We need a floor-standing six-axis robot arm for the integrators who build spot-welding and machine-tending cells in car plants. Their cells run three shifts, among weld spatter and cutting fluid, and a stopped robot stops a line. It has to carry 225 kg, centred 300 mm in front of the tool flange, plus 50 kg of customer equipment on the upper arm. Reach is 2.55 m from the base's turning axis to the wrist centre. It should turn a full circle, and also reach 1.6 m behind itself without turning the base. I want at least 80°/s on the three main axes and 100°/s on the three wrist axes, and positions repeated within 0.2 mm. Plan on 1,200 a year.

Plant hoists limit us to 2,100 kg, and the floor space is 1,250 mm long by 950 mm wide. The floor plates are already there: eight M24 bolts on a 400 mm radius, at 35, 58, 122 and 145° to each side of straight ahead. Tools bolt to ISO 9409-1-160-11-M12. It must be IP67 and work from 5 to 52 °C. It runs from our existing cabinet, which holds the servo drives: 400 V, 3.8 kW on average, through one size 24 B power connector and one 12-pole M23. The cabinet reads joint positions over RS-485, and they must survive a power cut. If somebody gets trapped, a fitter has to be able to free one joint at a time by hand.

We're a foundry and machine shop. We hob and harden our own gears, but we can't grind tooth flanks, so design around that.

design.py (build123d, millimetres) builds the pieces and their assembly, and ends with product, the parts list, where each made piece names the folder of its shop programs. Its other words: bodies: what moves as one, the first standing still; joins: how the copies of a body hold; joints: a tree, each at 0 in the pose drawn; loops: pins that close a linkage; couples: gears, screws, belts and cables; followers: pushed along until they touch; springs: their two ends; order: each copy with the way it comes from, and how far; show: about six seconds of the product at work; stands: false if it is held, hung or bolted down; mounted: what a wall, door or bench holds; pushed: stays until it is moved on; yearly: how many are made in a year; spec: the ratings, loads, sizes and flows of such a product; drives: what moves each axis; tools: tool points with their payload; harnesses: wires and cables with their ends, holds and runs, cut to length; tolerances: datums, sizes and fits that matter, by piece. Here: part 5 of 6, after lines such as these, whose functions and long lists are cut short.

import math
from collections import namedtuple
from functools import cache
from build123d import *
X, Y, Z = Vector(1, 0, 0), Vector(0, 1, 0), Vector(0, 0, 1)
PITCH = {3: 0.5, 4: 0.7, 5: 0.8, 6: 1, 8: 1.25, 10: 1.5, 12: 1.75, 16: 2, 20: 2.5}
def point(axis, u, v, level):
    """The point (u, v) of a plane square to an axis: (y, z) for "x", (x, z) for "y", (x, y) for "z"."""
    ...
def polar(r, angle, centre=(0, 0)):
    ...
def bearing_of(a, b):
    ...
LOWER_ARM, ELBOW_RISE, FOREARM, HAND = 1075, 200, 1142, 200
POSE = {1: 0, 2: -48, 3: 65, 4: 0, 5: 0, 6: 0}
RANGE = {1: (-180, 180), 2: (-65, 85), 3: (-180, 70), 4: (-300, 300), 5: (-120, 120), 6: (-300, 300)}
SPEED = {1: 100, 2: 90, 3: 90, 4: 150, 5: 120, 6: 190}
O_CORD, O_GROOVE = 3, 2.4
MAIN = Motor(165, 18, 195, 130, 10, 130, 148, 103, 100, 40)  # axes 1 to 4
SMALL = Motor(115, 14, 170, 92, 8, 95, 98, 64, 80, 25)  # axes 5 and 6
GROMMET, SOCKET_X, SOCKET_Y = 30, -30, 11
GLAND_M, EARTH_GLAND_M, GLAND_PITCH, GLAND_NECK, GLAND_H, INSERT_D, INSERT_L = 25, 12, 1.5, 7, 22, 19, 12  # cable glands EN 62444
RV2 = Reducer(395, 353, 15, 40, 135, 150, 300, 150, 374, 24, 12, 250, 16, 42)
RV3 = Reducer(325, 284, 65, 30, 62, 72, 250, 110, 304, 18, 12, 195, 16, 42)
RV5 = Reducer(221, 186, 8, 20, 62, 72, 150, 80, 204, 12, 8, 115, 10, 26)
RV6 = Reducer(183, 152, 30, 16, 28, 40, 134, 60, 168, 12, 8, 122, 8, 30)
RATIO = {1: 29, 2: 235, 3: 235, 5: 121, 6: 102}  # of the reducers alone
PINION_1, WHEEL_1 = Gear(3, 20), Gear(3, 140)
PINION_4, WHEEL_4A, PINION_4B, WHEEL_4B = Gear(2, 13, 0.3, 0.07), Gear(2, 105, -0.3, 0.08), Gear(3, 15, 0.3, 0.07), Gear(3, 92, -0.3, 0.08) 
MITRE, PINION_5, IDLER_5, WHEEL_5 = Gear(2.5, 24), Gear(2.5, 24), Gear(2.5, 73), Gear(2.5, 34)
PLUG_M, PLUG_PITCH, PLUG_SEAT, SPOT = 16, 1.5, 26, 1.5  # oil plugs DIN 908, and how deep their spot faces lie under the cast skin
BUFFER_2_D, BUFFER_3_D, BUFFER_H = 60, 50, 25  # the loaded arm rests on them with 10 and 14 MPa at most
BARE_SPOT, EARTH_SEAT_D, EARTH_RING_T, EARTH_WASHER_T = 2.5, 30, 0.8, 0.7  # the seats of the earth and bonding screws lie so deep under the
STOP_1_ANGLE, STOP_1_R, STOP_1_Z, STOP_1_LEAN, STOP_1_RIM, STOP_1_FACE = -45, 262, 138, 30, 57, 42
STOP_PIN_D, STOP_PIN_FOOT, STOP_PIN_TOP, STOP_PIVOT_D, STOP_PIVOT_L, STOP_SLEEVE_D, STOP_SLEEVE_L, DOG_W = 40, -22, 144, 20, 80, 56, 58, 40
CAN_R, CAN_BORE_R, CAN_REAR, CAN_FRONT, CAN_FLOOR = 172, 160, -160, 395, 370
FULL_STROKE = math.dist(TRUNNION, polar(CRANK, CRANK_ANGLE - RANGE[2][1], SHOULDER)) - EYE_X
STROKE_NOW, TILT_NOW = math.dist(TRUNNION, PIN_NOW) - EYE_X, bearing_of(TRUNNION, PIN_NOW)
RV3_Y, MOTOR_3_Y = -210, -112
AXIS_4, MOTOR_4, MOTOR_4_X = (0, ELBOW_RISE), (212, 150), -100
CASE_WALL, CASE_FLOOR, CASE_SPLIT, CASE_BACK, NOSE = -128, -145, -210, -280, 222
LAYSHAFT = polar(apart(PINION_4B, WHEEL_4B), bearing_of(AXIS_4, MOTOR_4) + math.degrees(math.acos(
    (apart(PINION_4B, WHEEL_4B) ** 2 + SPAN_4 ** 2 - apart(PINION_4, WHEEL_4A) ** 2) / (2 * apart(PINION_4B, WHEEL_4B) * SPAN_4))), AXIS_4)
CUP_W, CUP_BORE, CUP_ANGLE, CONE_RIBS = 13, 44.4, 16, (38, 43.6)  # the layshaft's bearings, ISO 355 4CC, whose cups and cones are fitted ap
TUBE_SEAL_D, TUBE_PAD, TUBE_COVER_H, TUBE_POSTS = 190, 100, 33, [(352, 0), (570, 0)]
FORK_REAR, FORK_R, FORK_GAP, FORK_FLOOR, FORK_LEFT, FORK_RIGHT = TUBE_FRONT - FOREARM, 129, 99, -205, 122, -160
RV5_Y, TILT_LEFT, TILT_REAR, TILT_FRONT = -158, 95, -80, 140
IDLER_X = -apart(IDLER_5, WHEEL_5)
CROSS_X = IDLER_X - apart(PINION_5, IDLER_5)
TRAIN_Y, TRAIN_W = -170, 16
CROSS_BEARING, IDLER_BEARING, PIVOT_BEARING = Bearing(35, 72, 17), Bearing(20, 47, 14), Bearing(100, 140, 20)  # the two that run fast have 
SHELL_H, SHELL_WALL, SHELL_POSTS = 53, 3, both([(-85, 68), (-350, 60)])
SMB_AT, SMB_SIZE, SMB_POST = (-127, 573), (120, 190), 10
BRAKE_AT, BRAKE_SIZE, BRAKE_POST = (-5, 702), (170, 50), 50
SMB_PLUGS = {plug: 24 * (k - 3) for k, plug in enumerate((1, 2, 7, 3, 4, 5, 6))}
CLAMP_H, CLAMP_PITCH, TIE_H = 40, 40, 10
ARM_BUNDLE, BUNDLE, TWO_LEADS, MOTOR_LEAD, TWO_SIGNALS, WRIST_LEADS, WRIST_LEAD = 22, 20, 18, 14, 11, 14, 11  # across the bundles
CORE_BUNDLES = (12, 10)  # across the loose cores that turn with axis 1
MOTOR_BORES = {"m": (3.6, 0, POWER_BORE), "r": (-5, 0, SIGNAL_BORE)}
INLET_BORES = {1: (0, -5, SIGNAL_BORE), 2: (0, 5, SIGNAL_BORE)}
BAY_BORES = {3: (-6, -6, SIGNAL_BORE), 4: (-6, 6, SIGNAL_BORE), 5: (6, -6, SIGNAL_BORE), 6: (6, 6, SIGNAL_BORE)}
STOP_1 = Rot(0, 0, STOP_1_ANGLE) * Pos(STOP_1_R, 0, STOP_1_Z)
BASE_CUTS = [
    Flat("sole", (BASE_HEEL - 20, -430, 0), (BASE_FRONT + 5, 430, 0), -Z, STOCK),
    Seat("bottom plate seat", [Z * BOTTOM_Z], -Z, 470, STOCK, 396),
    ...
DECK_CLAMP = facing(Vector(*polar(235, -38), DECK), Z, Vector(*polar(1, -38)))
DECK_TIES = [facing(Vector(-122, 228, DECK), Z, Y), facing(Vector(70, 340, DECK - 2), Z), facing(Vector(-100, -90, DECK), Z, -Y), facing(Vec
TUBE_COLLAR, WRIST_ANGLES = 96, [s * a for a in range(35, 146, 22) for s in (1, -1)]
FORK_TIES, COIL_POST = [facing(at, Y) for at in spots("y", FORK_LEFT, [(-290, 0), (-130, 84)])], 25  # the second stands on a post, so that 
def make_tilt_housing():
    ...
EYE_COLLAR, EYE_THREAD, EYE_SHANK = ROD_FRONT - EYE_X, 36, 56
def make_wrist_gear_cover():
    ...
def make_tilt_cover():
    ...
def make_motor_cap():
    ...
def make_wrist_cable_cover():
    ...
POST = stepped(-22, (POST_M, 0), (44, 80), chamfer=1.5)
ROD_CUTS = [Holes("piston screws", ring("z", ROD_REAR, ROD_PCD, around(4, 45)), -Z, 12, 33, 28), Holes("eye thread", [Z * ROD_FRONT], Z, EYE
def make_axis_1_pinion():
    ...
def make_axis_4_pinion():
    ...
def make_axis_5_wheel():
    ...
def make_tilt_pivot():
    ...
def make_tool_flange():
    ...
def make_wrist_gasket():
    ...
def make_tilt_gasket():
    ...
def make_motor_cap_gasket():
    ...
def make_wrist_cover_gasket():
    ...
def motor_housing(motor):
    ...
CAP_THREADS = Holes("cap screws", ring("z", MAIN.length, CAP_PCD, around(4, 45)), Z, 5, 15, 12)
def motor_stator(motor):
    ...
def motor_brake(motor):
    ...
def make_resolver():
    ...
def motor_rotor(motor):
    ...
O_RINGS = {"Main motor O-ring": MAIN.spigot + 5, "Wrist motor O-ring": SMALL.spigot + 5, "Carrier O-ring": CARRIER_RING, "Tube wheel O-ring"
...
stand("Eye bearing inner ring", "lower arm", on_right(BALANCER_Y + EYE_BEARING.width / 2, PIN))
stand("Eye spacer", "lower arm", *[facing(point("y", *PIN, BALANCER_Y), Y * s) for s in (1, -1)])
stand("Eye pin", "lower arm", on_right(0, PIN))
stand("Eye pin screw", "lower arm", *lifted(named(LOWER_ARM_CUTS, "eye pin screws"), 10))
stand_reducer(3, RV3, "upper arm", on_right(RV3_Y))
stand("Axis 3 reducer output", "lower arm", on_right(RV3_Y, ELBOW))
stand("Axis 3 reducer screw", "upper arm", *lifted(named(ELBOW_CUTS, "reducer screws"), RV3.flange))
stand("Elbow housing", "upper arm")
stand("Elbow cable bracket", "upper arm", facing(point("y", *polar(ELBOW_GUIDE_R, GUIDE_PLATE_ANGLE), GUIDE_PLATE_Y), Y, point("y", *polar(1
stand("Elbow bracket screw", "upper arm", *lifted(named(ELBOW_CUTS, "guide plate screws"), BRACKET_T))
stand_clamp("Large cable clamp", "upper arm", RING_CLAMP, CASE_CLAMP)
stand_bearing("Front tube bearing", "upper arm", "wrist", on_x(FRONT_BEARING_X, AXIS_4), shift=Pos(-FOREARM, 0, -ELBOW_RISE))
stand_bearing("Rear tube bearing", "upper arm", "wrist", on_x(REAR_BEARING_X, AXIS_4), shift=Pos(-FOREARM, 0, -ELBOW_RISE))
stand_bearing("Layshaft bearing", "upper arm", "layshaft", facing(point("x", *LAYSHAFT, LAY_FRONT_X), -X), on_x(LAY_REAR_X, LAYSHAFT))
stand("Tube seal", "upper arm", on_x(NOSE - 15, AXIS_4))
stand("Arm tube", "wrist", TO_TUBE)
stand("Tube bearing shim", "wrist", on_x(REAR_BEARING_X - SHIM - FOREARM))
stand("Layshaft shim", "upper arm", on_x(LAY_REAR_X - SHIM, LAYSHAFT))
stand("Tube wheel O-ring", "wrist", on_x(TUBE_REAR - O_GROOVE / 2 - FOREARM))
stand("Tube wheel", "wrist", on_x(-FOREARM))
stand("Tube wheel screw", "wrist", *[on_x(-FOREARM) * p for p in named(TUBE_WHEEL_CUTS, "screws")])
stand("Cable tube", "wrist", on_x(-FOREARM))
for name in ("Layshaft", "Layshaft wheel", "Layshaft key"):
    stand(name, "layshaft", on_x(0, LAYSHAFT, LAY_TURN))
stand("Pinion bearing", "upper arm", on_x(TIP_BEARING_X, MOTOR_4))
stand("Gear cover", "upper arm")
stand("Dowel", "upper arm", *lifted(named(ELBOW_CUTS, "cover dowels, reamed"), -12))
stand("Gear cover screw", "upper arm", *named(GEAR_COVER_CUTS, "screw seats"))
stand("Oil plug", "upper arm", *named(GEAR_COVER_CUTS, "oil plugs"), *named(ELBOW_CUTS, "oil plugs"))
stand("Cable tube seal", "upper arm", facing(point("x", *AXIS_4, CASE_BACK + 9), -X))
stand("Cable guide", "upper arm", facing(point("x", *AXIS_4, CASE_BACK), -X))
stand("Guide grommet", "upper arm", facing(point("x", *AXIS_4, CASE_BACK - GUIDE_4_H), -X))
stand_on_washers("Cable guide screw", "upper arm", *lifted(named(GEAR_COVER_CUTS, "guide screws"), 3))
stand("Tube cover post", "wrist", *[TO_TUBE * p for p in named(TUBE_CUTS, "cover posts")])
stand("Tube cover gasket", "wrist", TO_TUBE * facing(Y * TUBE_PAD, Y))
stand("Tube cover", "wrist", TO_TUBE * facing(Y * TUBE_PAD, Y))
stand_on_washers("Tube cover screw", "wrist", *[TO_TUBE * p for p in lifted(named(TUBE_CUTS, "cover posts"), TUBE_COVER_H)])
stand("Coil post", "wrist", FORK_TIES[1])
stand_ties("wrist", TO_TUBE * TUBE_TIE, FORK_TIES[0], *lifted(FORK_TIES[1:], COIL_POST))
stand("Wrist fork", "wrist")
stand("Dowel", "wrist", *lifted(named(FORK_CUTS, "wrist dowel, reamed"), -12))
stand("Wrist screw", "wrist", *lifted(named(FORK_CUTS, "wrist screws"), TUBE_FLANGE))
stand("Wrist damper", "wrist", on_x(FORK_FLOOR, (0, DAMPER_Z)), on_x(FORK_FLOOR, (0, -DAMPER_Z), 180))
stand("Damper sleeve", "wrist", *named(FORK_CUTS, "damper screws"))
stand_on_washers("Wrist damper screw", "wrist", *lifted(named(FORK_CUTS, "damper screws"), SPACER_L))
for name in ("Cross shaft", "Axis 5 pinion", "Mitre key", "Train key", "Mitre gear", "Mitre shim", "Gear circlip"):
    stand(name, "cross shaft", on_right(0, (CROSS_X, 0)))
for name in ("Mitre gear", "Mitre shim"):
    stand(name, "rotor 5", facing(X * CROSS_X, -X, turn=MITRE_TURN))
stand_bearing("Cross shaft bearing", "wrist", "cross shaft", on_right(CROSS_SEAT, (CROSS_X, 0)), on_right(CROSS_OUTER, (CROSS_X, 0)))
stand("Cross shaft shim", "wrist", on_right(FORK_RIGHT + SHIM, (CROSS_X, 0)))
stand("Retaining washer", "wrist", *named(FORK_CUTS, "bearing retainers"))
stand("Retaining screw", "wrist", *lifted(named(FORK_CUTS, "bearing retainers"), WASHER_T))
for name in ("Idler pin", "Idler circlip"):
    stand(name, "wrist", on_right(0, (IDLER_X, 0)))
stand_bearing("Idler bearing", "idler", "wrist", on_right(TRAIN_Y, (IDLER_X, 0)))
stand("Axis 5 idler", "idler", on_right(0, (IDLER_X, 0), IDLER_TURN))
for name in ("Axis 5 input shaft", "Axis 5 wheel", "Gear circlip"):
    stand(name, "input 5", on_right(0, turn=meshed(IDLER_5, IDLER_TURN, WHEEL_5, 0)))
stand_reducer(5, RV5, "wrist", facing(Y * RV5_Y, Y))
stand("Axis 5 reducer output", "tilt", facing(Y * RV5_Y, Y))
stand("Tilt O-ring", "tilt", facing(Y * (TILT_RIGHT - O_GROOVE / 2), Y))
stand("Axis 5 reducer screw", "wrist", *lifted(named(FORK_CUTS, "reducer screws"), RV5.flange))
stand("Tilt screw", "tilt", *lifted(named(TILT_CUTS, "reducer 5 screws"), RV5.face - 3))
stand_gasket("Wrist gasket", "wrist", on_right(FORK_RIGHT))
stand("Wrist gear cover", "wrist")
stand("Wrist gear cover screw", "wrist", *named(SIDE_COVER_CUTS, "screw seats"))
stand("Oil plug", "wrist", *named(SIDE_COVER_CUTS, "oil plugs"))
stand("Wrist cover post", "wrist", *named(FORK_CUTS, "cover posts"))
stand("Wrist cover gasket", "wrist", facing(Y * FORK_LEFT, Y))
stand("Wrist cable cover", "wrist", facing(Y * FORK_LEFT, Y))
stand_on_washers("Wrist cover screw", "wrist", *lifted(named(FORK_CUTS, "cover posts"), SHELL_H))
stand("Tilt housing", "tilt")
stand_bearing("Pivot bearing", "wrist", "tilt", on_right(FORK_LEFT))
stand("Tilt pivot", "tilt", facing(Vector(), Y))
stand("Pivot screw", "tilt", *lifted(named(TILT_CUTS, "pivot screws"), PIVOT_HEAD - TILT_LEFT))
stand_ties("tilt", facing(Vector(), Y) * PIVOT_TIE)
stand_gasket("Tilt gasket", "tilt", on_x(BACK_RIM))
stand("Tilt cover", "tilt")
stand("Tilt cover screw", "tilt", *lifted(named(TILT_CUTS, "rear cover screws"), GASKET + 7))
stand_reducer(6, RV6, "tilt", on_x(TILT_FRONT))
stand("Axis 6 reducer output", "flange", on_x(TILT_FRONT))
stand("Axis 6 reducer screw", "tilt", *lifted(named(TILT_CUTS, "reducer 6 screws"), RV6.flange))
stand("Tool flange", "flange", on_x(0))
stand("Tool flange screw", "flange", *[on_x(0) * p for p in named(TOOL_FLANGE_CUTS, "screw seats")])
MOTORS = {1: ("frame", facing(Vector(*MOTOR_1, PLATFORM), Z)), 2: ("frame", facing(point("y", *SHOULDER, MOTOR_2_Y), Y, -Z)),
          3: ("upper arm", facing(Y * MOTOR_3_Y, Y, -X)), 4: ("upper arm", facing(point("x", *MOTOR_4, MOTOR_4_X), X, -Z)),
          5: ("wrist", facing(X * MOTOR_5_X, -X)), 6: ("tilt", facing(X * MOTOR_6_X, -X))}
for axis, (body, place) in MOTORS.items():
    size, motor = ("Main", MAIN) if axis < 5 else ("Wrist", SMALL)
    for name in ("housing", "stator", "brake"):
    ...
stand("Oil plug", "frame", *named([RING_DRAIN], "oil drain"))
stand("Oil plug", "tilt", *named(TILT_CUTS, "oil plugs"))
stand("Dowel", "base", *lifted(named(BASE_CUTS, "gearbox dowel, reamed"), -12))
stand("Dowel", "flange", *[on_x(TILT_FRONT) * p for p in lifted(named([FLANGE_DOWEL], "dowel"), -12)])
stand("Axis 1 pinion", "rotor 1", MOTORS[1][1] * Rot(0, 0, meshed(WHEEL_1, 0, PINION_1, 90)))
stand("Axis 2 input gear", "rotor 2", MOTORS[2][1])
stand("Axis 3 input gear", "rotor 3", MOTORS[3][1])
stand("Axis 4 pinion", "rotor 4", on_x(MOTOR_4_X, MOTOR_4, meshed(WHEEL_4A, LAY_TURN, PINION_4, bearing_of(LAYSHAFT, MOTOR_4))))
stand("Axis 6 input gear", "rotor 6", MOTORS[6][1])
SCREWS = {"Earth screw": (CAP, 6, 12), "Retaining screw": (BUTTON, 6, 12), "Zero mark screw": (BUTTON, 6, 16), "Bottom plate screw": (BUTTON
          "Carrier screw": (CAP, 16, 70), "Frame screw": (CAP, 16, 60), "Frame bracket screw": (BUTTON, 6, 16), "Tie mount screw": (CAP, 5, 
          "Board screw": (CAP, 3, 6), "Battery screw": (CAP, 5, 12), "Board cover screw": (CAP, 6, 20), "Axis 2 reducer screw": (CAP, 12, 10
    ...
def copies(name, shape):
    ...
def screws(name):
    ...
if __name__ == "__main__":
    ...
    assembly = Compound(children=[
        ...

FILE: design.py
        *copies("Axis 5 wheel", make_axis_5_wheel()),  # Axis 5 wheel
        *copies("Axis 5 reducer case", reducer_case(RV5)),  # Axis 5 reducer case
        *copies("Axis 5 O-ring", o_ring("Axis 5 O-ring")),  # Axis 5 O-ring
        *copies("Axis 5 reducer output", reducer_output(RV5)),  # Axis 5 reducer output
        *copies("Tilt O-ring", o_ring("Tilt O-ring")),  # Tilt O-ring
        *screws("Axis 5 reducer screw"),  # Axis 5 reducer screw
        *screws("Tilt screw"),  # Tilt screw
        *copies("Wrist gasket", make_wrist_gasket()),  # Wrist gasket
        *copies("Wrist gear cover", make_wrist_gear_cover()),  # Wrist gear cover
        *screws("Wrist gear cover screw"),  # Wrist gear cover screw
        *copies("Wrist cover post", standoff(6, 10, SHELL_H - SHELL_WALL)),  # Wrist cover post
        *copies("Coil post", standoff(5, 8, COIL_POST)),  # Coil post
        *copies("Wrist cover gasket", make_wrist_cover_gasket()),  # Wrist cover gasket
        *copies("Wrist cable cover", make_wrist_cable_cover()),  # Wrist cable cover
        *screws("Wrist cover screw"),  # Wrist cover screw
        *copies("Tilt housing", make_tilt_housing()),  # Tilt housing
        *copies("Pivot bearing outer ring", outer_ring(PIVOT_BEARING)),  # Pivot bearing outer ring
        *copies("Pivot bearing inner ring", inner_ring(PIVOT_BEARING)),  # Pivot bearing inner ring
        *copies("Tilt pivot", make_tilt_pivot()),  # Tilt pivot
        *screws("Pivot screw"),  # Pivot screw
        *copies("Tilt gasket", make_tilt_gasket()),  # Tilt gasket
        *copies("Tilt cover", make_tilt_cover()),  # Tilt cover
        *screws("Tilt cover screw"),  # Tilt cover screw
        *copies("Axis 6 reducer case", reducer_case(RV6)),  # Axis 6 reducer case
        *copies("Axis 6 O-ring", o_ring("Axis 6 O-ring")),  # Axis 6 O-ring
        *copies("Axis 6 reducer output", reducer_output(RV6)),  # Axis 6 reducer output
        *screws("Axis 6 reducer screw"),  # Axis 6 reducer screw
        *copies("Tool flange", make_tool_flange()),  # Tool flange
        *screws("Tool flange screw"),  # Tool flange screw
        *copies("Main motor housing", motor_housing(MAIN)),  # Main motor housing
        *copies("Main motor stator", motor_stator(MAIN)),  # Main motor stator
        *copies("Main motor brake", motor_brake(MAIN)),  # Main motor brake
        *copies("Main motor resolver", make_resolver()),  # Main motor resolver
        *copies("Main motor rotor", motor_rotor(MAIN)),  # Main motor rotor
        *copies("Main motor O-ring", o_ring("Main motor O-ring")),  # Main motor O-ring
        *screws("Main motor screw"),  # Main motor screw
        *copies("Motor cap gasket", make_motor_cap_gasket()),  # Motor cap gasket
        *copies("Motor gland", gland(GLAND_M, 29, INSERT_D - 1.5, INSERT_D)),  # Motor gland
        *copies("Motor gland insert", make_motor_gland_insert()),  # Motor gland insert
        *copies("Motor cap", make_motor_cap()),  # Motor cap
        *screws("Motor cap screw"),  # Motor cap screw
        *copies("Wrist motor housing", motor_housing(SMALL)),  # Wrist motor housing
        *copies("Wrist motor stator", motor_stator(SMALL)),  # Wrist motor stator
        *copies("Wrist motor brake", motor_brake(SMALL)),  # Wrist motor brake
        *copies("Wrist motor resolver", make_resolver()),  # Wrist motor resolver
        *copies("Wrist motor rotor", motor_rotor(SMALL)),  # Wrist motor rotor
        *copies("Wrist motor O-ring", o_ring("Wrist motor O-ring")),  # Wrist motor O-ring
        *screws("Wrist motor screw"),  # Wrist motor screw
        *copies("Axis 1 pinion", make_axis_1_pinion()),  # Axis 1 pinion
        *copies("Axis 2 input gear", make_input_gear()),  # Axis 2 input gear
        *copies("Axis 3 input gear", make_input_gear()),  # Axis 3 input gear
        *copies("Axis 4 pinion", make_axis_4_pinion()),  # Axis 4 pinion
        *copies("Axis 6 input gear", make_axis_6_input_gear()),  # Axis 6 input gear
    ])


# ================================================================ the product
def every(name, *numbers):
    return [f"{name}-{k}" for k in numbers or range(1, len(COPIES[name]) + 1)]


def place_of(copy):
    name, _, number = copy.rpartition("-")
    return COPIES[name][int(number) - 1][1]


def at(place, *local):
    return [round(c, 4) for c in (place * Pos(Vector(*local))).position]


def way(place, local):
    return [round(b - a, 7) for a, b in zip(place.position, (place * Pos(local)).position)]


def thread(male, d, start, end, pitch=0):
    return {"male": male, "d": d, "pitch": pitch or PITCH[d], "from": list(Vector(start)), "to": list(Vector(end))}


def tapped(holes):
    return [thread(False, holes.d, p, p - holes.out * holes.thread, holes.pitch) for p in holes.spots]


ORANGE, ALUMINIUM, STEEL, ZINC, BLACK, YELLOW = "#e35d0b paint", "aluminium", "steel", "zinc steel", "black rubber", "#f0c808 plastic"
GEAR_STEEL, ALLOY_STEEL = "case-hardening steel 16MnCr5", "alloy steel 42CrMo4"
MADE = [("ductile iron", ORANGE, ["Base", "Frame", "Lower arm", "Elbow housing", "Arm tube", "Wrist fork", "Tilt housing", "Balancer housing", "Trunnion bracket", "Rod eye", "Rod guide", "Shoulder bracket", "Hub flange"]),
        ("ductile iron", "cast iron", ["Spring plate"]),
        ("ductile iron", ZINC, ["Motor plate"]),
        ("aluminium A356", ALUMINIUM, ["Gear cover", "Tilt cover", "Socket box"]),
        ("aluminium A356", ORANGE, ["Wrist gear cover", "Board cover", "Cable guard"]),
        ("aluminium A380", ALUMINIUM, ["Motor cap"]),
        ("ABS", "#f1ece0 plastic", ["Wrist cable cover", "Tube cover"]),
        ("PA6", YELLOW, ["Cable guide"]),
        (GEAR_STEEL, STEEL, ["Axis 4 pinion", "Layshaft", "Layshaft wheel", "Tube wheel"]),
        (ALLOY_STEEL, STEEL, ["Axis 1 pinion", "Axis 5 pinion", "Axis 5 idler", "Axis 5 wheel", "Cross shaft", "Idler pin", "Tilt pivot", "Eye pin"]),
        (ALLOY_STEEL, "blackened steel", ["Tool flange", "Stop pin"]),
        (ALLOY_STEEL, "chrome", ["Balancer rod"]),
        ("steel C45", STEEL, ["Cable sleeve", "Cable tube", "Eye spacer"]),
        ("steel C45", ORANGE, ["Base post"]),
        ("spring steel", "black paint", ["Outer spring", "Inner spring"]),  # 52CrMoV4, hot coiled in opposite hands, with ground ends, peened and preset, for 790 MPa at full stroke
        ("steel DC01", ZINC, ["Connector plate", "Bottom plate", "Port cover", "Balancer dome"]),
        ("steel DC01", ORANGE, ["Head cover"]),
        ("mild steel S235", ZINC, ["Balancer lid", "Zero mark", "Frame cable bracket", "Elbow cable bracket"]),
        ("rubber NBR", BLACK, ["Wrist gasket", "Tilt gasket", "Motor cap gasket", "Socket box gasket"]),
        ("foam", BLACK, ["Board cover gasket", "Wrist cover gasket", "Tube cover gasket"]),
        ("rubber NBR", YELLOW, ["Wrist damper"]),
        ("FR4", "green plastic", ["Measuring board", "Brake board"])]
pieces = {name: {"folder": name.lower().replace(" ", "_"), "material": material, "finish": finish} for material, finish, names in MADE for name in names}
pieces["Base"]["threads"] = tapped(next(cut for cut in BASE_CUTS if cut.name == "post thread"))
pieces["Base post"]["threads"] = [thread(True, 16, Z * -5, Z * POST[0][1])]
pieces["Balancer rod"]["threads"] = tapped(ROD_CUTS[1])
pieces["Rod eye"]["threads"] = [thread(True, EYE_THREAD, X * (EYE_COLLAR - 5), X * (EYE_COLLAR - EYE_SHANK), ROD_CUTS[1].pitch)]
pieces |= {name: {"bought": f"{standard} M{d}x{length}"} for name, (standard, d, length) in SCREWS.items()}
pieces |= {"Socket nut": {"bought": "ISO4032 M4"}, "Dowel": {"bought": "ISO2338 8x20"}, "Stop pivot": {"bought": f"ISO2338 {STOP_PIVOT_D}x{STOP_PIVOT_L}"}, "Washer": {"bought": "ISO7089 M6"},
           **{name: {"bought": f"ORING {bore}x{O_CORD}", "material": "rubber NBR"} for name, bore in O_RINGS.items()}}


def buy(what, parts, material=STEEL, finish=STEEL, **more):
    """parts: the grams of each piece of the unit; more belongs to the first."""
    for k, (name, grams) in enumerate(parts.items()):
        pieces[name] = {"bought": what, "material": material, "finish": finish, "grams": grams, **(more if k == 0 else {})}


MOTOR_PARTS = ("housing", "stator", "rotor", "brake", "resolver")
MAIN_TORQUE, MAIN_PEAK, SMALL_TORQUE, SMALL_PEAK = 32, 80, 10, 28  # 3600 rpm is the top speed; the rated power is reached at 2000 and 2400
MAIN_AMPS, SMALL_AMPS = 17.4, 5.4
buy(f"AC servo motor 165 frame, 400 V 6.7 kW {MAIN_AMPS} A, {MAIN_TORQUE} N m, peak {MAIN_PEAK} N m, 3600 rpm, with resolver, PTC and 24 V brake 50 N m",
    dict(zip((f"Main motor {p}" for p in MOTOR_PARTS), (7000, 7900, 7100, 3000, 200))), ALUMINIUM, ALUMINIUM, threads=tapped(CAP_THREADS))
buy(f"AC servo motor 115 frame, 400 V 2.5 kW {SMALL_AMPS} A, {SMALL_TORQUE} N m, peak {SMALL_PEAK} N m, 3600 rpm, with resolver, PTC, 24 V brake 12 N m and sealed M12 sockets",
    dict(zip((f"Wrist motor {p}" for p in MOTOR_PARTS), (3000, 2800, 2500, 1200, 200))), ALUMINIUM, ALUMINIUM)
for size in ("Main", "Wrist"):
    for name, finish in (("stator", "copper"), ("rotor", STEEL), ("brake", "blackened steel"), ("resolver", "brass")):
        pieces[f"{size} motor {name}"] |= {"material": STEEL, "finish": finish}
# The reducers have catalogue sizes; ratios, bolt circles and the ribbed case of axis 1 are made to order. Oil and grease are not drawn
buy(f"hollow cycloidal gearbox of size RV-500C with main bearing, seal and centre gear, ratio {RATIO[1]}, 4900 N m, tilting moment 34300 N m",
    {"Axis 1 gearbox case": 95000, "Axis 1 gearbox carrier": 88000, "Axis 1 centre gear": 17000}, threads=[t for holes in (RING_THREADS, RING_DRAIN, *RIB_THREADS) for t in tapped(holes)])
pieces["Axis 1 gearbox case"]["finish"] = ORANGE
pieces["Axis 1 gearbox carrier"]["threads"] = tapped(CARRIER_THREADS)
buy(f"cycloidal reducer RV-700N with main bearings and seal, ratio {RATIO[2]}, 7000 N m, tilting moment 15000 N m",
    {"Axis 2 reducer output": 69000, "Axis 2 reducer case": 32000, "Axis 2 input gear": 900}, threads=tapped(output_holes(RV2)))
buy(f"cycloidal reducer RV-500N with main bearings and seal, ratio {RATIO[3]}, 4900 N m at 15 rpm, 5530 at 10 rpm, tilting moment 11000 N m",
    {"Axis 3 reducer output": 41000, "Axis 3 reducer case": 15500, "Axis 3 input gear": 900}, threads=tapped(output_holes(RV3)))
buy(f"cycloidal reducer RV-125N with main bearings and seal, ratio {RATIO[5]}, 1225 N m at 15 rpm, 1380 at 10 rpm, tilting moment 3430 N m", {"Axis 5 reducer output": 9300, "Axis 5 reducer case": 4600, "Axis 5 input shaft": 350})
buy(f"cycloidal reducer RV-60N with main bearings and seal, ratio {RATIO[6]}, 600 N m, tilting moment 2000 N m",
    {"Axis 6 reducer output": 6400, "Axis 6 reducer case": 2500, "Axis 6 input gear": 280}, threads=tapped(output_holes(RV6)))
for name, what, grams in (("Front tube bearing", "taper roller bearing 32932, 160 x 220 x 38", 4200), ("Rear tube bearing", "taper roller bearing 32926, 130 x 180 x 32", 2400),
                          ("Cross shaft bearing", "ball bearing 6207 C4, 35 x 72 x 17", 290),
                          ("Idler bearing", "ball bearing 6204 C4, 20 x 47 x 14", 110), ("Pivot bearing", "ball bearing 61920-2RS, 100 x 140 x 20", 830),
                          ("Eye bearing", "sealed spherical roller bearing BS2-2309-2RS with grease groove, 45 x 100 x 42", 1500),
                          ("Shoulder bearing", "sealed spherical roller bearing 23020-2RS, 100 x 150 x 37", 2250)):
    buy(what, {f"{name} outer ring": grams / 2, f"{name} inner ring": grams / 2}, "bearing steel 100Cr6")
buy("taper roller bearing 32006, 30 x 55 x 17", {"Layshaft bearing outer ring": 55, "Layshaft bearing inner ring": 115}, "bearing steel 100Cr6")
buy("needle roller bearing NK 20/16, 20 x 28 x 16", {"Pinion bearing": 27}, "bearing steel 100Cr6")
buy("flanged PTFE-lined bush 70 x 75 x 40", {"Trunnion bush": 220}, "bronze", "bronze")
buy("PTFE-lined bush 60 x 65 x 40", {"Rod bush": 160}, "bronze", "bronze")
buy("parallel key DIN 6885 A 8x7x32", {"Layshaft key": 13})
buy("parallel key DIN 6885 A 8x7x14", {"Train key": 5})
buy("parallel key DIN 6885 A 6x6x18", {"Mitre key": 5})
buy("circlip DIN 471 25x1.2", {"Gear circlip": 2}, "spring steel", "blackened steel", flexible=True)
buy("circlip DIN 471 20x1.2", {"Idler circlip": 1.3}, "spring steel", "blackened steel", flexible=True)
buy("circlip DIN 471 100x3", {"Shoulder circlip": 54}, "spring steel", "blackened steel", flexible=True)
buy("circlip DIN 472 100x3", {"Eye circlip": 42}, "spring steel", "blackened steel", flexible=True)
buy("grease nipple DIN 71412 A M6", {"Grease nipple": 3}, STEEL, ZINC, threads=[thread(True, 6, Vector(), Z * -5.5)])
buy("shim ring 130 x 148 x 0.5, chosen at assembly to set the preload", {"Tube bearing shim": 15})
buy("shim ring DIN 988 45 x 55 x 0.5, chosen at assembly to set the preload", {"Layshaft shim": 3})
buy("shim ring DIN 988 19 x 26 x 0.5, chosen at assembly to set the backlash", {"Mitre shim": 1})
buy("shim ring DIN 988 56 x 72 x 0.5, chosen at assembly to take up the end play", {"Cross shaft shim": 6})
buy("plate with two M6 nuts for a DIN 3015 clamp", {"Clamp nut plate": 55}, STEEL, ZINC, threads=tapped(NUT_PLATE_THREADS))
buy("hardened washer ISO 7092, 13 x 20 x 2", {"Motor plate washer": 3}, STEEL, ZINC)
buy("large washer ISO 7093, 6.4 x 18 x 1.6", {"Retaining washer": 3}, STEEL, ZINC)
buy(f"serrated lock washer DIN 6798 A, 6.4 x 11 x {EARTH_WASHER_T}", {"Earth washer": 0.4}, "spring steel", ZINC)
buy("spacer sleeve 6.4 x 10 x 11", {"Damper sleeve": 4}, STEEL, ZINC)
buy("bonded sealing washer M4, 4.1 x 7 x 1", {"Socket screw seal": 0.2}, STEEL, ZINC)
buy("sealing boot for a push button, for a 12 mm hole", {"Button boot": 0.7}, "silicone", BLACK)
buy("stock mitre gear, module 2.5, 24 teeth, hardened, bore 19 with keyway", {"Mitre gear": 300})
buy("oil plug DIN 908 M16x1.5 with seal", {"Oil plug": 20}, STEEL, ZINC, threads=[thread(True, PLUG_M, Vector(), Z * -9, PLUG_PITCH)])
for name, d, grams in (("Shoulder buffer", BUFFER_2_D, 110), ("Elbow buffer", BUFFER_3_D, 75)):
    buy(f"polyurethane buffer {d} x {BUFFER_H}, 95 Shore A, with M8 stud", {name: grams}, "rubber", YELLOW, threads=[thread(True, 8, Vector(), Z * -11)])
buy(f"polyurethane bush {STOP_PIN_D - 1} x {STOP_SLEEVE_D} x {STOP_SLEEVE_L}, 95 Shore A", {"Stop sleeve": 85}, "rubber", YELLOW)
for name, what, grams in (("Sleeve seal", "shaft seal DIN 3760 125 x 150 x 12", 110), ("Tube seal", "shaft seal DIN 3760 190 x 220 x 15", 240), ("Cable tube seal", "shaft seal DIN 3760 60 x 80 x 8", 30),
                          ("Frame O-ring", "O-ring of 3 mm cord, 1580 round, laid in a shaped groove", 14), ("Rod wiper", "rod wiper 60 x 70 x 7", 12),
                          ("Resolver cable grommet", "split cable grommet 30 x 30, wall 30, with four bores", 30), ("Bus cable grommet", "split cable grommet 30 x 30, wall 30, with one bore", 36),
                          ("Inlet grommet", "split cable bush 22 x 19, with two bores", 8)):
    buy(what, {name: grams}, "rubber NBR", BLACK)
for name, bore in (("Large cable clamp", ARM_BUNDLE), ("Cable clamp", BUNDLE), *zip(("Base cable clamp", "Small cable clamp"), CORE_BUNDLES)):
    buy(f"split clamp DIN 3015, {bore} mm", {name: 45}, "PP", "black plastic")
buy("split cable bush 28 x 36 x 12", {"Guide grommet": 6}, "PA6", "black plastic")
for parts, d, what in (({"Motor gland": 48, "Motor gland insert": 3}, GLAND_M, "an insert of two bores"), ({"Earth gland": 14}, EARTH_GLAND_M, "a seal for 3 to 6.5 mm"),
                       *(({name: 75}, GLAND_M, f"a resin barrier, poured round a {bundle} mm bundle of cores") for name, bundle in zip(("Core gland", "Small core gland"), CORE_BUNDLES))):
    buy(f"cable gland M{d}x{GLAND_PITCH}, IP68, with O-ring and {what}", parts, "brass", "chrome", threads=[thread(True, d, Vector(), Z * -GLAND_NECK, GLAND_PITCH)])
pieces["Motor gland insert"] |= {"material": "rubber NBR", "finish": BLACK}
buy("screw-on cable tie mount M5", {"Tie mount": 3}, "PA6", "black plastic")

for name, d, length in (("Measuring board post", 3, SMB_POST), ("Brake board post", 3, BRAKE_POST), ("Tube cover post", 6, TUBE_COVER_H - SHELL_WALL), ("Wrist cover post", 6, SHELL_H - SHELL_WALL), ("Coil post", 5, COIL_POST)):
    buy(f"hexagon spacer M{d} x {length}, male and female", {name: round(d * d * length / 55)}, STEEL, ZINC,
        threads=[thread(True, d, Vector(), Z * (-d - 3)), thread(False, d, Z * length, Z * (length - d - 5))])
buy("heavy-duty panel connector with flange gasket, size 24 B, six modules of four crimp contacts, 830 V 40 A", {"Power socket": 380}, ALUMINIUM, "grey paint")
buy("round panel connector M23, 12 poles, M25x1.5 neck with O-ring", {"Signal socket": 60}, "brass", "chrome", threads=[thread(True, 25, Vector(), Z * -14, 1.5)])
buy("lock nut M25x1.5", {"Signal socket nut": 12}, "brass", "chrome", threads=[thread(False, 25, Vector(), Z * 4, 1.5)])
buy("lithium backup battery pack 7.2 V 2.6 Ah with protection and thermistor", {"Battery": 50}, "ABS", "black plastic")
buy("sealed PCB push button 12 x 12, 28 V 3 A", {"Brake button": 4}, "PA6", "black plastic")

# The gears on the motor shafts are shrunk in or on, so that no force goes through a motor's bearings
# Bought seals, bushes, grommets and dowels are drawn at their nominal size, without the oversize that they are sold with
PRESSED = [*[(boot, "Board cover-1") for boot in every("Button boot")], ("Sleeve seal-1", "Frame-1"), ("Inlet grommet-1", "Frame-1"), ("Axis 1 pinion-1", "Main motor rotor-1"),
           ("Axis 2 input gear-1", "Main motor rotor-2"), ("Axis 3 input gear-1", "Main motor rotor-3"), ("Axis 4 pinion-1", "Main motor rotor-4"), ("Mitre gear-2", "Wrist motor rotor-1"),
           ("Axis 6 input gear-1", "Wrist motor rotor-2"), ("Trunnion bush-1", "Trunnion bracket-1"), ("Trunnion bush-2", "Trunnion bracket-2"), ("Rod bush-1", "Rod guide-1"),
           ("Rod bush-2", "Rod guide-1"), ("Rod wiper-1", "Rod guide-1"), ("Eye bearing outer ring-1", "Rod eye-1"), ("Front tube bearing outer ring-1", "Elbow housing-1"),
           ("Rear tube bearing outer ring-1", "Elbow housing-1"), ("Front tube bearing inner ring-1", "Arm tube-1"), ("Rear tube bearing inner ring-1", "Arm tube-1"), ("Tube seal-1", "Elbow housing-1"),
           ("Cable tube-1", "Tube wheel-1"), ("Layshaft bearing inner ring-1", "Layshaft-1"), ("Layshaft bearing inner ring-2", "Layshaft-1"), ("Layshaft bearing outer ring-1", "Elbow housing-1"),
           ("Layshaft bearing outer ring-2", "Gear cover-1"), ("Layshaft wheel-1", "Layshaft-1"), ("Dowel-1", "Elbow housing-1"), ("Dowel-2", "Elbow housing-1"), ("Dowel-3", "Wrist fork-1"),
           ("Cable tube seal-1", "Gear cover-1"), ("Guide grommet-1", "Cable guide-1"), ("Mitre gear-1", "Cross shaft-1"), ("Axis 5 pinion-1", "Cross shaft-1"),
           *[(f"Cross shaft bearing {side} ring-{k}", seat) for side, seat in (("inner", "Cross shaft-1"), ("outer", "Wrist fork-1")) for k in (1, 2)], ("Idler pin-1", "Wrist fork-1"),
           ("Idler bearing inner ring-1", "Idler pin-1"), ("Idler bearing outer ring-1", "Axis 5 idler-1"), ("Axis 5 wheel-1", "Axis 5 input shaft-1"), ("Pivot bearing outer ring-1", "Wrist fork-1"),
           ("Pivot bearing inner ring-1", "Tilt pivot-1"), ("Shoulder bearing inner ring-1", "Hub flange-1"), ("Pinion bearing-1", "Gear cover-1"), ("Stop pivot-1", "Base-1"), ("Stop sleeve-1", "Stop pin-1"),
           ("Dowel-4", "Base-1"), ("Dowel-5", "Axis 6 reducer output-1")]


def hinge(name, on, moves, place, axis=Z, **more):
    return {"name": name, "type": "hinge", "on": on, "moves": moves, "at": at(place), "axis": way(place, axis), **more}


def travel(axis):
    return [end - POSE[axis] for end in RANGE[axis]]


# Axis 1 ends on its stop pin, axes 2, 3 and 5 on buffers, which are renewed after a crash; axes 4 and 6 end at the controller's limits.
CHAIN = ["base", "frame", "lower arm", "upper arm", "wrist", "tilt", "flange"]
AXES = {1: (FRAME * Pos(0, 0, 330), Z), 2: (LOWER * Pos(0, 60, 0), Y), 3: (UPPER * Pos(0, RV3_Y, 0), Y), 4: (TUBE, X), 5: (TILT, Y), 6: (TOOL * Pos(TILT_FRONT, 0, 0), X)}
joints = [*[hinge(f"axis {k}", CHAIN[k - 1], CHAIN[k], *AXES[k], range=travel(k)) for k in AXES],
          *[hinge(f"rotor {k}", body, f"rotor {k}", LINKS[body] * place) for k, (body, place) in MOTORS.items()],
          hinge("stop pin", "base", "stop pin", BASE * STOP_1, X, range=[-2 * STOP_1_LEAN, 0]),
          hinge("centre gear", "frame", "centre gear", FRAME * Pos(0, 0, 360)),
          hinge("layshaft", "upper arm", "layshaft", UPPER * on_x(CASE_SPLIT, LAYSHAFT)),
          *[hinge(name, "wrist", name, FORK * on_right(TRAIN_Y, (x, 0))) for name, x in (("input 5", 0), ("idler", IDLER_X), ("cross shaft", CROSS_X))],
          hinge("balancer swing", "frame", "balancer", CAN, Y),
          {"name": "balancer stroke", "type": "slide", "on": "balancer", "moves": "rod", "at": at(CAN, CAN_FLOOR, 0, 0), "axis": way(CAN, X),
           "range": [-math.ceil(STROKE_NOW), math.ceil(FULL_STROKE - STROKE_NOW)]}]


def geared(follows, drive, follower, driver, *between):
    return {"follows": follows, "drive": drive, "ratio": -driver.teeth / follower.teeth, "between": list(between)}


def reduced(follows, axis, sign, *between):
    return {"follows": follows, "drive": f"axis {axis}", "ratio": sign * RATIO[axis], "between": list(between), "unit": True}


couples = [reduced("centre gear", 1, 1, "Axis 1 centre gear-1", "Axis 1 gearbox carrier-1"), geared("rotor 1", "centre gear", PINION_1, WHEEL_1, "Axis 1 pinion-1", "Axis 1 centre gear-1"),
           reduced("rotor 2", 2, 1, "Axis 2 input gear-1", "Axis 2 reducer output-1"), reduced("rotor 3", 3, -1, "Axis 3 input gear-1", "Axis 3 reducer output-1"),
           geared("layshaft", "axis 4", PINION_4B, WHEEL_4B, "Layshaft-1", "Tube wheel-1"), geared("rotor 4", "layshaft", PINION_4, WHEEL_4A, "Axis 4 pinion-1", "Layshaft wheel-1"),
           reduced("input 5", 5, -1, "Axis 5 input shaft-1", "Axis 5 reducer output-1"), geared("idler", "input 5", IDLER_5, WHEEL_5, "Axis 5 idler-1", "Axis 5 wheel-1"),
           geared("cross shaft", "idler", PINION_5, IDLER_5, "Axis 5 pinion-1", "Axis 5 idler-1"), geared("rotor 5", "cross shaft", MITRE, MITRE, "Mitre gear-2", "Mitre gear-1"),
           reduced("rotor 6", 6, -1, "Axis 6 input gear-1", "Axis 6 reducer output-1")]


def motor_copy(axis, name):
    return f"Main motor {name}-{axis}" if axis < 5 else f"Wrist motor {name}-{axis - 4}"


# at the joint: motor torque x ratio x efficiency, or what the gearing bears where that is less (axes 3 and 5: at 10 rpm); the balancer adds to axis 2
# Holding the payload asks at most 5910 of axis 2, 5370 of axis 3, and 1130 of axes 4 and 5.
TORQUE = {1: (4700, 12000), 2: (6280, 15900), 3: (5500, 12250), 4: (1500, 3000), 5: (1330, 3060), 6: (600, 1500)}
drives = [{"joint": f"axis {k}", "by": [motor_copy(k, "stator"), motor_copy(k, "rotor")], "rated": rated, "peak": peak, "speed": SPEED[k], "brake": True} for k, (rated, peak) in TORQUE.items()]


# ---------------------------------------------------------------- order of assembly
def put(name, *numbers, side=Z, far=0):
    """A step for each set of these copies that comes from one direction; side is in the piece's own frame."""
    steps = {}
    for copy in every(name, *numbers):
        steps.setdefault(tuple(round(c, 6) for c in way(place_of(copy), side)), []).append(copy)
    return [{"put": names, "from": list(origin), "travel": far or (SCREWS[name][2] + 5 if name in SCREWS else 45)} for origin, names in steps.items()]


def bring(names, link, side, far):
    return [{"put": names, "from": way(link, side), "travel": far}]


def group(name, first, *steps):
    return [{"group": name, "steps": [{"put": first}, *sum(steps, [])]}]


def rings(name, k=1):
    return [f"{name} outer ring-{k}", f"{name} inner ring-{k}"]


def four(k):
    return range(4 * k - 3, 4 * k + 1)


def fit_reducer(axis, link, side, far, *more, pressed=()):
    """pressed: the steps that are done under the bench press, before the reducer goes in."""
    parts = [f"Axis {axis} reducer case-1", f"Axis {axis} reducer output-1", *more]
    seals = put("Axis 5 O-ring", far=60) + put("Tilt O-ring") if axis == 5 else put(f"Axis {axis} O-ring", side=-Z, far=60)
    return group(f"reducer {axis}", parts, seals, *pressed) + bring([f"@reducer {axis}"], link, side, far)


def fit_motor(axis, gear, far):
    size, k = ("Main", axis) if axis < 5 else ("Wrist", axis - 4)
    place = place_of(motor_copy(axis, "housing"))
    shim, key = put("Mitre shim", 2, side=-Z) if axis == 5 else [], put("Mitre key", k + 1, side=X) if axis > 4 else []
    return (group(f"motor {axis}", [motor_copy(axis, p) for p in MOTOR_PARTS], put(f"{size} motor O-ring", k, side=-Z), shim, key, bring([gear], place, -Z, 45))
            + bring([f"@motor {axis}"], place, Z, far) + put(f"{size} motor screw", *four(k)))


LAY_ASIDE = point("x", *polar(1, bearing_of(AXIS_4, LAYSHAFT)), 0)  # the layshaft comes down beside the tube wheel, then moves into mesh and into its cup
order = sum([
    [{"put": ["Base-1"]}], put("Cable sleeve"), put("Carrier O-ring", far=240), put("Dowel", 4),
    group("stop pin", ["Stop pin-1"], put("Stop sleeve", far=65)), bring(["@stop pin"], BASE, Z, 100), put("Stop pivot", far=90), put("Bonding screw"),
    bring(["Axis 1 gearbox carrier-1", "Axis 1 gearbox case-1", "Axis 1 centre gear-1"], BASE, Z, 240), put("Carrier screw"), put("Oil plug", 10), put("Frame O-ring", far=70),
    put("Base post"), put("Zero mark", side=X, far=70), put("Zero mark screw"),
    group("frame", ["Frame-1"], put("Sleeve seal", side=-Z, far=60)), bring(["@frame"], FRAME, Z, 80), put("Frame screw"),
    put("Oil plug", 1), put("Tie mount", 1, 2, 3, 4), put("Tie mount screw", 1, 2, 3, 4), fit_motor(1, "Axis 1 pinion-1", 80),
    fit_reducer(2, FRAME, Y, 200), put("Motor plate", side=Y), put("Motor plate washer"), put("Axis 2 reducer screw"), put("Oil plug", 2, 3), fit_motor(2, "Axis 2 input gear-1", 115),
    group("cable bracket", ["Frame cable bracket-1"], put("Tie mount", 5), put("Tie mount screw", 5)), bring(["@cable bracket"], FRAME, Y, 30), put("Frame bracket screw"),
    group("lower arm", ["Lower arm-1"], put("Shoulder buffer", far=15), put("Elbow buffer", far=15), put("Port cover"), put("Port cover screw")),
    [{"put": ["@lower arm"], "path": [way(FRAME, Y * -20), way(FRAME, Z * 500)]}], put("Shoulder screw"),
    group("guide", ["Rod guide-1"], put("Rod bush", 1, side=-Z), put("Rod bush", 2, far=55), put("Rod wiper")),
    group("piston", ["Balancer rod-1"], put("Spring plate", side=-Z), put("Spring plate screw")),
    group("balancer", ["Balancer housing-1"], bring(["@guide"], CAN, X, 180), put("Rod guide screw"), put("Outer spring", side=-Z, far=540), put("Inner spring", side=-Z, far=540),
          bring(["@piston"], CAN, -X, 660), put("Rod eye", side=X, far=65), bring(rings("Eye bearing"), CAN, -Y, 55), put("Eye circlip"), put("Grease nipple"), put("Eye spacer"),
          put("Balancer lid", side=-Z), put("Lid screw"), put("Balancer dome", side=-Z), put("Dome screw"), put("Trunnion bush"), put("Trunnion bracket")),
    bring(["@balancer"], CAN, -X, 600), put("Trunnion screw"), put("Eye pin", far=205), put("Eye pin screw"),
    put("Hub flange", side=-Y, far=12), put("Hub flange screw"), bring(rings("Shoulder bearing"), FRAME, -Y, 55), put("Shoulder circlip"), put("Shoulder bracket", side=-Y, far=110), put("Shoulder bracket screw"),
    # Wheel and cones are pressed onto the layshaft on the bench, and each cup into its bare casting; the cover then goes on without force.
    group("layshaft", ["Layshaft-1"], put("Layshaft key", side=X), put("Layshaft wheel", side=-Z, far=65), put("Layshaft bearing inner ring", side=-Z, far=30)),
    group("gear cover", ["Gear cover-1"], put("Layshaft shim"), put("Layshaft bearing outer ring", 2), put("Pinion bearing")),
    group("tube wheel", ["Tube wheel-1"], put("Cable tube", side=-Z), put("Tube wheel O-ring")),
    group("upper arm", ["Elbow housing-1"], put("Layshaft bearing outer ring", 1, far=95), bring(rings("Front tube bearing"), UPPER, X, 70), put("Tube seal"), put("Arm tube", side=X, far=390), bring(rings("Rear tube bearing"), UPPER, -X, 110),
          put("Tube bearing shim", side=-Z, far=80),
          bring(["@tube wheel"], UPPER, -X, 140), put("Tube wheel screw"), [{"put": ["@layshaft"], "path": [way(UPPER, move) for move in (LAY_ASIDE * 3.5 - X * CUP_W, LAY_ASIDE * 3, X * -85)]}],
          put("Dowel", 1, 2), bring(["@gear cover"], UPPER, -X, 85), put("Gear cover screw"), put("Cable tube seal"), put("Oil plug", 4, 5, 6, 7),
          put("Cable guide"), put("Washer", 1, 2, 3), put("Cable guide screw"), put("Elbow cable bracket"), put("Elbow bracket screw"), put("Tie mount", 6, far=130), put("Tie mount screw", 6), put("Tube cover post"),
          fit_reducer(3, UPPER, -Y, 110), put("Axis 3 reducer screw")),
    bring(["@upper arm"], UPPER, Y, 90), put("Elbow screw"), put("Head cover"), put("Head cover screw"), fit_motor(3, "Axis 3 input gear-1", 115), fit_motor(4, "Axis 4 pinion-1", 170),
    group("cross shaft", ["Cross shaft-1"], bring(rings("Cross shaft bearing"), FORK, Y, 60), bring(rings("Cross shaft bearing", 2), FORK, -Y, 50), put("Train key", side=X),
          put("Mitre shim", 1, side=-Z), put("Mitre key", 1, side=X), put("Mitre gear", 1, side=-Z), put("Cross shaft shim"), put("Axis 5 pinion")),
    group("pivot", ["Tilt pivot-1"], bring(rings("Pivot bearing"), FORK, -Y, 40)),
    group("idler", ["Axis 5 idler-1"], bring(rings("Idler bearing"), FORK, Y, 25)),
    fit_motor(5, "Mitre gear-2", 0)[:1], fit_motor(6, "Axis 6 input gear-1", 0)[:1],
    group("tilt", ["Tilt housing-1"], fit_reducer(6, TILT, X, 45, pressed=[put("Dowel", 5)]), put("Axis 6 reducer screw"), put("Oil plug", 11, 12), put("Tool flange"), put("Tool flange screw"),
          fit_motor(6, "Axis 6 input gear-1", 250)[1:]),
    group("wrist", ["Wrist fork-1"], put("Wrist damper"), put("Damper sleeve"), put("Washer", 6, 7, 8, 9), put("Wrist damper screw"), bring(["@tilt"], FORK, X, 260),
          fit_reducer(5, FORK, -Y, 95, "Axis 5 input shaft-1", pressed=[put("Axis 5 wheel")]), put("Axis 5 reducer screw"), put("Tilt screw"), bring(["@pivot"], FORK, Y, 45), put("Pivot screw"), bring(["@cross shaft"], FORK, -Y, 150),
          fit_motor(5, "Mitre gear-2", 235)[1:], put("Retaining washer"), put("Retaining screw"), put("Idler pin"), bring(["@idler"], FORK, -Y, 30),
          put("Gear circlip"), put("Idler circlip"), put("Wrist gasket"), put("Wrist gear cover", side=-Y),
          put("Wrist gear cover screw"), put("Oil plug", 8, 9), put("Coil post"), put("Tie mount", 7, 8, 9), put("Tie mount screw", 7, 8, 9), put("Wrist cover post"), put("Dowel", 3)),
    bring(["@wrist"], FORK, X, 40), [{"put": [screw], "path": [way(FORK, X * -45), way(FORK, point("x", *polar(150, angle), 0))]} for screw, angle in zip(every("Wrist screw"), WRIST_ANGLES)],
    put("Measuring board post"), put("Measuring board", far=60), put("Board screw", *range(1, 7)),
    group("connector plate", ["Connector plate-1"], put("Power socket"), put("Socket screw seal"), put("Socket screw"), put("Socket nut"), put("Signal socket"), put("Signal socket nut")),
    bring(["@connector plate"], BASE, -X, 200), put("Connector plate screw"), put("Earth washer"), put("Earth screw"),
    # The socket box, the motor caps and their glands are slid onto the harness before its contacts are crimped.
    put("Socket box gasket", far=20), put("Socket box", side=X, far=20), put("Socket box screw"), put("Core gland", far=10), put("Small core gland", far=10), put("Earth gland", far=10),
    put("Battery", far=65), put("Battery screw"), put("Brake board post"),
    group("brake board", ["Brake board-1"], put("Brake button")), bring(["@brake board"], FRAME, -Y, 30), put("Board screw", *range(7, 13)),
    put("Cable guard", side=-Y, far=60), put("Cable guard screw"), put("Large cable clamp", 1), put("Clamp nut plate", far=15), put("Guard clamp screw"),
    put("Base cable clamp"), put("Small cable clamp"), put("Cable clamp"), put("Large cable clamp", 2, 3, 4), put("Cable clamp screw", *range(1, 5), *range(7, 13)),
    [{"put": every("Cable clamp screw", 5, 6), "path": [way(FRAME, Z * 55), way(FRAME, X * 420)]}],
    put("Inlet grommet"), put("Resolver cable grommet"), put("Bus cable grommet"), put("Guide grommet"),
    put("Motor cap gasket"), put("Motor cap", 1, 2, 4, far=250), [{"put": ["Motor cap-3"], "path": [way(UPPER, Y * 40), way(UPPER, Z * -200)]}], put("Motor cap screw"),
    *[bring([f"Motor gland-{k}", f"Motor gland insert-{k}"], place_of(f"Motor gland-{k}"), Z, 10) for k in (1, 2, 3, 4)],
    [{"put": every(name), "path": [way(TILT, X * -back), way(TILT, Z * 240)]} for name, back in (("Tilt gasket", 40), ("Tilt cover", 40), ("Tilt cover screw", 60))],
    put("Wrist cover gasket", far=60), put("Wrist cable cover"), put("Washer", 10, 11, 12, 13), put("Wrist cover screw"),
    put("Tube cover gasket"), put("Tube cover"), put("Washer", 4, 5), put("Tube cover screw"), put("Board cover gasket"), put("Board cover", side=-Y), put("Board cover screw"), put("Button boot"),
    put("Bottom plate", side=-Z), put("Bottom plate screw"),
], [])

# ---------------------------------------------------------------- wiring
# The drives, the contactors and both stop circuits are in the controller cabinet; a stop cuts motor power and the release rail.
#   motor power  400 V, three phases and earth for each motor, from the cabinet's six drives through the power socket:
#                rated 17.4 A for axes 1 to 4 and 5.4 A for axes 5 and 6; the drives allow 44 A and 15 A for a second
#   +24V         from the cabinet through the signal socket, 1.5 A: measuring board (J7) and the six release buttons
#   RELEASE      24 V, 4.6 A, switched by the cabinet's brake contactor: through the brake board's diodes and a 1.5 A fuse to each brake
#   BRAKE_GND    the brakes' own return, which meets GND only in the cabinet, so that the bus has a quiet ground
#   PE           a core to each motor, and a lead from the power socket to the base; the cabinet fuses all rails
#   +3V3         made on the measuring board from +24V, or from the 7.2 V battery (J9), down to 4.2 V, when the mains are off
#   resolver, PTC and brake of motor k: ten cores from plug Jk of the measuring board; the PTCs lie in series
#   screens      those of the power cables end on PE at both ends, the others on pin 12 of their board plug
#   pairs        pin n is twisted with pin n + 5: white and brown, green and yellow, grey and pink, blue and red, black and violet; at J7 white goes to pin 11
#   axis 1       the jackets begin on the deck. Below it the cores twist loose in two braids of tinned copper, which carry the screens on, and the bus pair
#                keeps a screen of its own: 180 degrees on 0.39 m are 460 a metre, where the cores bear 1340 and the pair 490
#   axis 4       300 degrees on 0.84 m are 355 a metre, where the thin-walled cables bear 365 and 385
#   axis 5       the cables of motor 6 don't twist: they wind and unwind in a coil of about one and a half turns between the fork and the tilt pivot
# Lasting currents: 70% of rated in a work cycle, or what holds the payload in the worst pose where that is more.
AMPS = {1: 12.2, 2: 13.6, 3: 12.4, 4: 12.2, 5: 3.8, 6: 3.8}
PHASES = (("U", "black"), ("V", "brown"), ("W", "grey"), ("PE", "green-yellow"))
COLOURS = ("white", "brown", "green", "yellow", "grey", "pink", "blue", "red", "black", "violet")
BUS_NETS = (("+24V", 1.5), ("BUS_A", 0.05), ("PTC0", 0.01), ("RELEASE", 2.3), ("RELEASE", 2.3), ("GND", 0.2), ("BUS_B", 0.05), ("PTC6", 0.01), ("BRAKE_GND", 2.3), ("BRAKE_GND", 2.3))
LINK_NETS = (("BRAKE1", 0.9), ("BRAKE2", 0.9), ("BRAKE3", 0.9), ("RELEASE", 2.3), ("+24V", 0.9), ("BRAKE4", 0.9), ("BRAKE5", 0.5), ("BRAKE6", 0.5), ("RELEASE", 2.3), ("BRAKE_GND", 0.1))


def power_nets(k):
    return [(f"{phase}{k}" if phase != "PE" else phase, colour, AMPS[k] * (phase != "PE")) for phase, colour in PHASES]


def signal_nets(k):
    brake = 0.9 if k < 5 else 0.5
    return list(zip(("EXC", f"SIN{k}", f"COS{k}", f"PTC{k - 1}", f"COIL{k}", "GND", "AGND", "AGND", f"PTC{k}", "BRAKE_GND"), (0.02, 0.01, 0.01, 0.01, brake) * 2))


def pairs(nets):
    """The cores of a cable of five pairs, pair by pair, from the nets on pins 1 to 10."""
    pins = [pin + half for pin in range(1, 6) for half in (0, 5)]
    return [[nets[pin - 1][0], str(pin), str(pin), colour, nets[pin - 1][1]] for pin, colour in zip(pins, COLOURS)]


def jacket_end(place, *local):
    return {"by": "strip", "body": "frame", "at": at(place, *local), "along": way(place, X)}


def motor_end(k, plug, side):
    copy = motor_copy(k, "housing")
    place = place_of(copy)
    return {"on": copy, "by": plug, "at": at(place, SOCKET_X, side * SOCKET_Y, (MAIN if k < 5 else SMALL).length + 13), "out": way(place, X), "row": way(place, Y), "fitted_in_place": k < 5,
            **({"exit": way(place, Z)} if k == 5 else {})}


def held(copy, centre=(0, 0, CLAMP_H / 2), along=X):
    return {"by": copy, "at": at(place_of(copy), *centre), "along": way(place_of(copy), along)}


def tied(k, bundle):
    copy = f"Tie mount-{k}"
    return {"tie": copy, "at": at(place_of(copy), 10, 0, TIE_H + bundle / 2), "along": way(place_of(copy), X)}


def led(link, *points):
    return [at(link, *p) for p in points]


def covered(cover, *via):
    return {"via": list(via), "cover": cover}


POWER_MM2 = {k: 2.5 if k < 5 else 0.5 for k in MOTORS}
JACKETS = {k: "left jackets" if k < 3 else "right jackets" for k in MOTORS}
BUS_PIN = 24  # the bus cable's cores are numbered on from those of the power socket
COIL_LIFTS = (43, 43, 43, 42, 37, 29, 21, 17, 17)  # the outer turn of the coil passes over the tie on the pivot
COIL = [point("y", *polar(62 - 1.5 * k, 60 - 60 * k), FORK_LEFT + lift) for k, lift in enumerate(COIL_LIFTS)]
harnesses = [
    {"name": "Arm", "after": "Earth screw-1",
     "ends": {"power": {"on": "Connector plate-1", "drawn": "Power socket-1", "by": "heavy-duty 24", "at": at(BASE * POWER_SOCKET, 0, 0, -18), "out": way(BASE, X), "amps": 40, "fitted_in_place": True},
              "signal": {"on": "Connector plate-1", "drawn": "Signal socket-1", "by": "M23 12", "at": at(BASE * SIGNAL_SOCKET, 0, 0, -14), "out": way(BASE, X), "fitted_in_place": True},
              "left jackets": jacket_end(FRAME * DECK_TIES[0], -70, -10, TIE_H + TWO_LEADS), "right jackets": jacket_end(FRAME * DECK_CLAMP, -35, 0, CLAMP_H / 2),
              **{f"j{k}": {"board": "Measuring board-1", "ref": f"J{k}", "keyed": "numbered sleeves", "fitted_in_place": k < 3} for k in SMB_PLUGS},
              **{f"m{k}": motor_end(k, "Mega-Fit 2x2" if k < 5 else "M12 power 4", 1) for k in MOTORS},
              **{f"r{k}": motor_end(k, "Micro-Fit 2x5" if k < 5 else "M12 12", -1) for k in MOTORS}},
     "holds": {"box": held("Core gland-1", (0, 0, 8), Z), "box2": held("Small core gland-1", (0, 0, 8), Z),
               "base": held("Base cable clamp-1"), "base2": held("Small cable clamp-1"), "deck": held("Cable clamp-1"),
               **{name: held(f"Large cable clamp-{k}") for k, name in enumerate(("guard", "arm", "ring", "case"), 1)},
               **{f"g{plug}{k}": held(f"Motor gland insert-{k}", (u, v, GLAND_H - 8), Z) for k in (1, 2, 3, 4) for plug, (u, v, _) in MOTOR_BORES.items()},
               **{f"bay{k}": held("Resolver cable grommet-1", (-15, u, GROMMET / 2 + v)) for k, (u, v, _) in BAY_BORES.items()},
               **{f"inlet{k}": held("Inlet grommet-1", (u, v, -8), Z) for k, (u, v, _) in INLET_BORES.items()},
               "bus": held("Bus cable grommet-1", (-15, 0, GROMMET / 2)),
               **{f"t{k}": tied(k, d) for k, d in enumerate((TWO_LEADS, TWO_LEADS, TWO_SIGNALS, TWO_SIGNALS, MOTOR_LEAD, WRIST_LEADS, *[WRIST_LEAD] * 3), 1)}},
     "runs": [["power", 100, "box"], ["power", 85, "box2"], ["signal", 115, "box"], covered("grey braid", "box", 80, "base"), covered("grey braid", "box2", 85, "base2"),
              covered("grey braid", "base", 985, *led(BASE, (-200, -30, 70), (-50, -15, 55), (5, -15, 200), (-15, 0, 370), (40, -35, 466)), "right jackets"), ["right jackets", 35, "deck"],  # axis 1
              covered("grey braid", "base2", 1000, *led(BASE, (-200, 30, 70), (-40, 30, 55), (10, 25, 200), (20, 5, 390), (-40, 55, 488), (-98, 115, 472)), "left jackets"), ["left jackets", 82, "t1"],
              covered("ties", "t1", 295, *led(FRAME, (-102, 325, 466), (-20, 352, 462)), "t2"), *[["t2", 435, *led(FRAME, (230, 362, 462), (322, 385, 570)), f"g{plug}2"] for plug in MOTOR_BORES],
              ["t2", 240, *led(FRAME, (190, 300, 480)), "t5"], *[["t5", 220, *led(FRAME, (205, 252, 655)), f"g{plug}1"] for plug in MOTOR_BORES],
              ["t1", 350, *led(FRAME, (-122, 150, 455), (-112, 60, 456)), "t3"], ["t3", 215, *led(FRAME, (-30, -165, 455)), "t4"], *[["t4", 105, f"inlet{k}"] for k in INLET_BORES],
              *[[f"inlet{k}", 150 + 10 * k, *led(FRAME, (22, -366, SMB_AT[1] + SMB_PLUGS[k] - 10)), f"j{k}"] for k in (1, 2)],
              ["deck", 390, *led(FRAME, (262, -270, 495), (215, -362, 538)), "bus"], ["bus", 187, "j7"],
              covered("ties", "deck", 400, *led(FRAME, (285, -265, 468), (320, -358, 545)), "guard"),
              *[["guard", 260 - u, *led(FRAME, (270, -366 - v, 566 + u), (195, -370 - v, 592 + u)), f"bay{k}", 192 if k == 6 else 187, f"j{k}"] for k, (u, v, _) in BAY_BORES.items()],
              covered("braid", "guard", 1115, *led(LOWER, (0, -295, -4), (40, -165, 70), (70, -150, 260), (0, -200, 470), (-58, -205, 620), (-30, -196, 712)), "arm"),  # axis 2
              covered("braid", "arm", 1175, *led(LOWER, (230, -180, 740), (370, -155, 830), (290, -150, 940), (120, -165, 880), (-60, -174, 845), (-200, -176, 960)), "ring"),  # axis 3
              covered("braid", "ring", 345, *led(UPPER, (-195, -168, -100), (-188, -105, -18)), "case"),
              *[["case", 175, *led(UPPER, (-160, 82, u - 2)), f"g{plug}3"] for plug, (u, _, _) in MOTOR_BORES.items()], *[["case", 535, *led(UPPER, (-150, 170, -25), (10, 212, -45)), f"g{plug}4"] for plug in MOTOR_BORES],
              *[[f"g{plug}{k}", free, f"{plug}{k}"] for k in (1, 2, 3, 4) for plug, free in (("m", 115), ("r", 125))],
              covered("yellow sleeve", "case", 1360, *led(UPPER, (-250, 85, -4), (-325, 70, 50), (-365, 20, 165), (-300, 0, ELBOW_RISE), (-100, 0, ELBOW_RISE)), "t6"),  # axis 4
              ["t6", 95, "m5"], ["t6", 95, "r5"],
              covered("braid", "t6", 380, *led(FORK, (-520, 64, 0), (-440, 80, 0), (-380, 126, 0)), "t7", 192, "t8"),
              covered("braid", "t8", 650, *led(FORK, *COIL), "t9"),  # axis 5
              *[["t9", free, *led(TILT, (-10, 112, 14 + z), (-35, 74, 8 + z), (-75, 69, 2 * z)), end] for end, z, free in (("m6", -4, 240), ("r6", 4, 225))]],
     "wires": [*[[net, f"power.{pin}", f"{JACKETS[k]}.{pin}", f"{POWER_MM2[k]} mm2 {colour} 600 V PTFE flex", amps] for k in MOTORS for pin, (net, colour, amps) in enumerate(power_nets(k), 4 * k - 3)],
               *[[net, f"signal.{pin}", f"right jackets.{BUS_PIN + int(pin)}", f"0.5 mm2 {colour} 600 V PTFE flex", amps] for net, pin, _, colour, amps in pairs(BUS_NETS) if "BUS" not in net]],
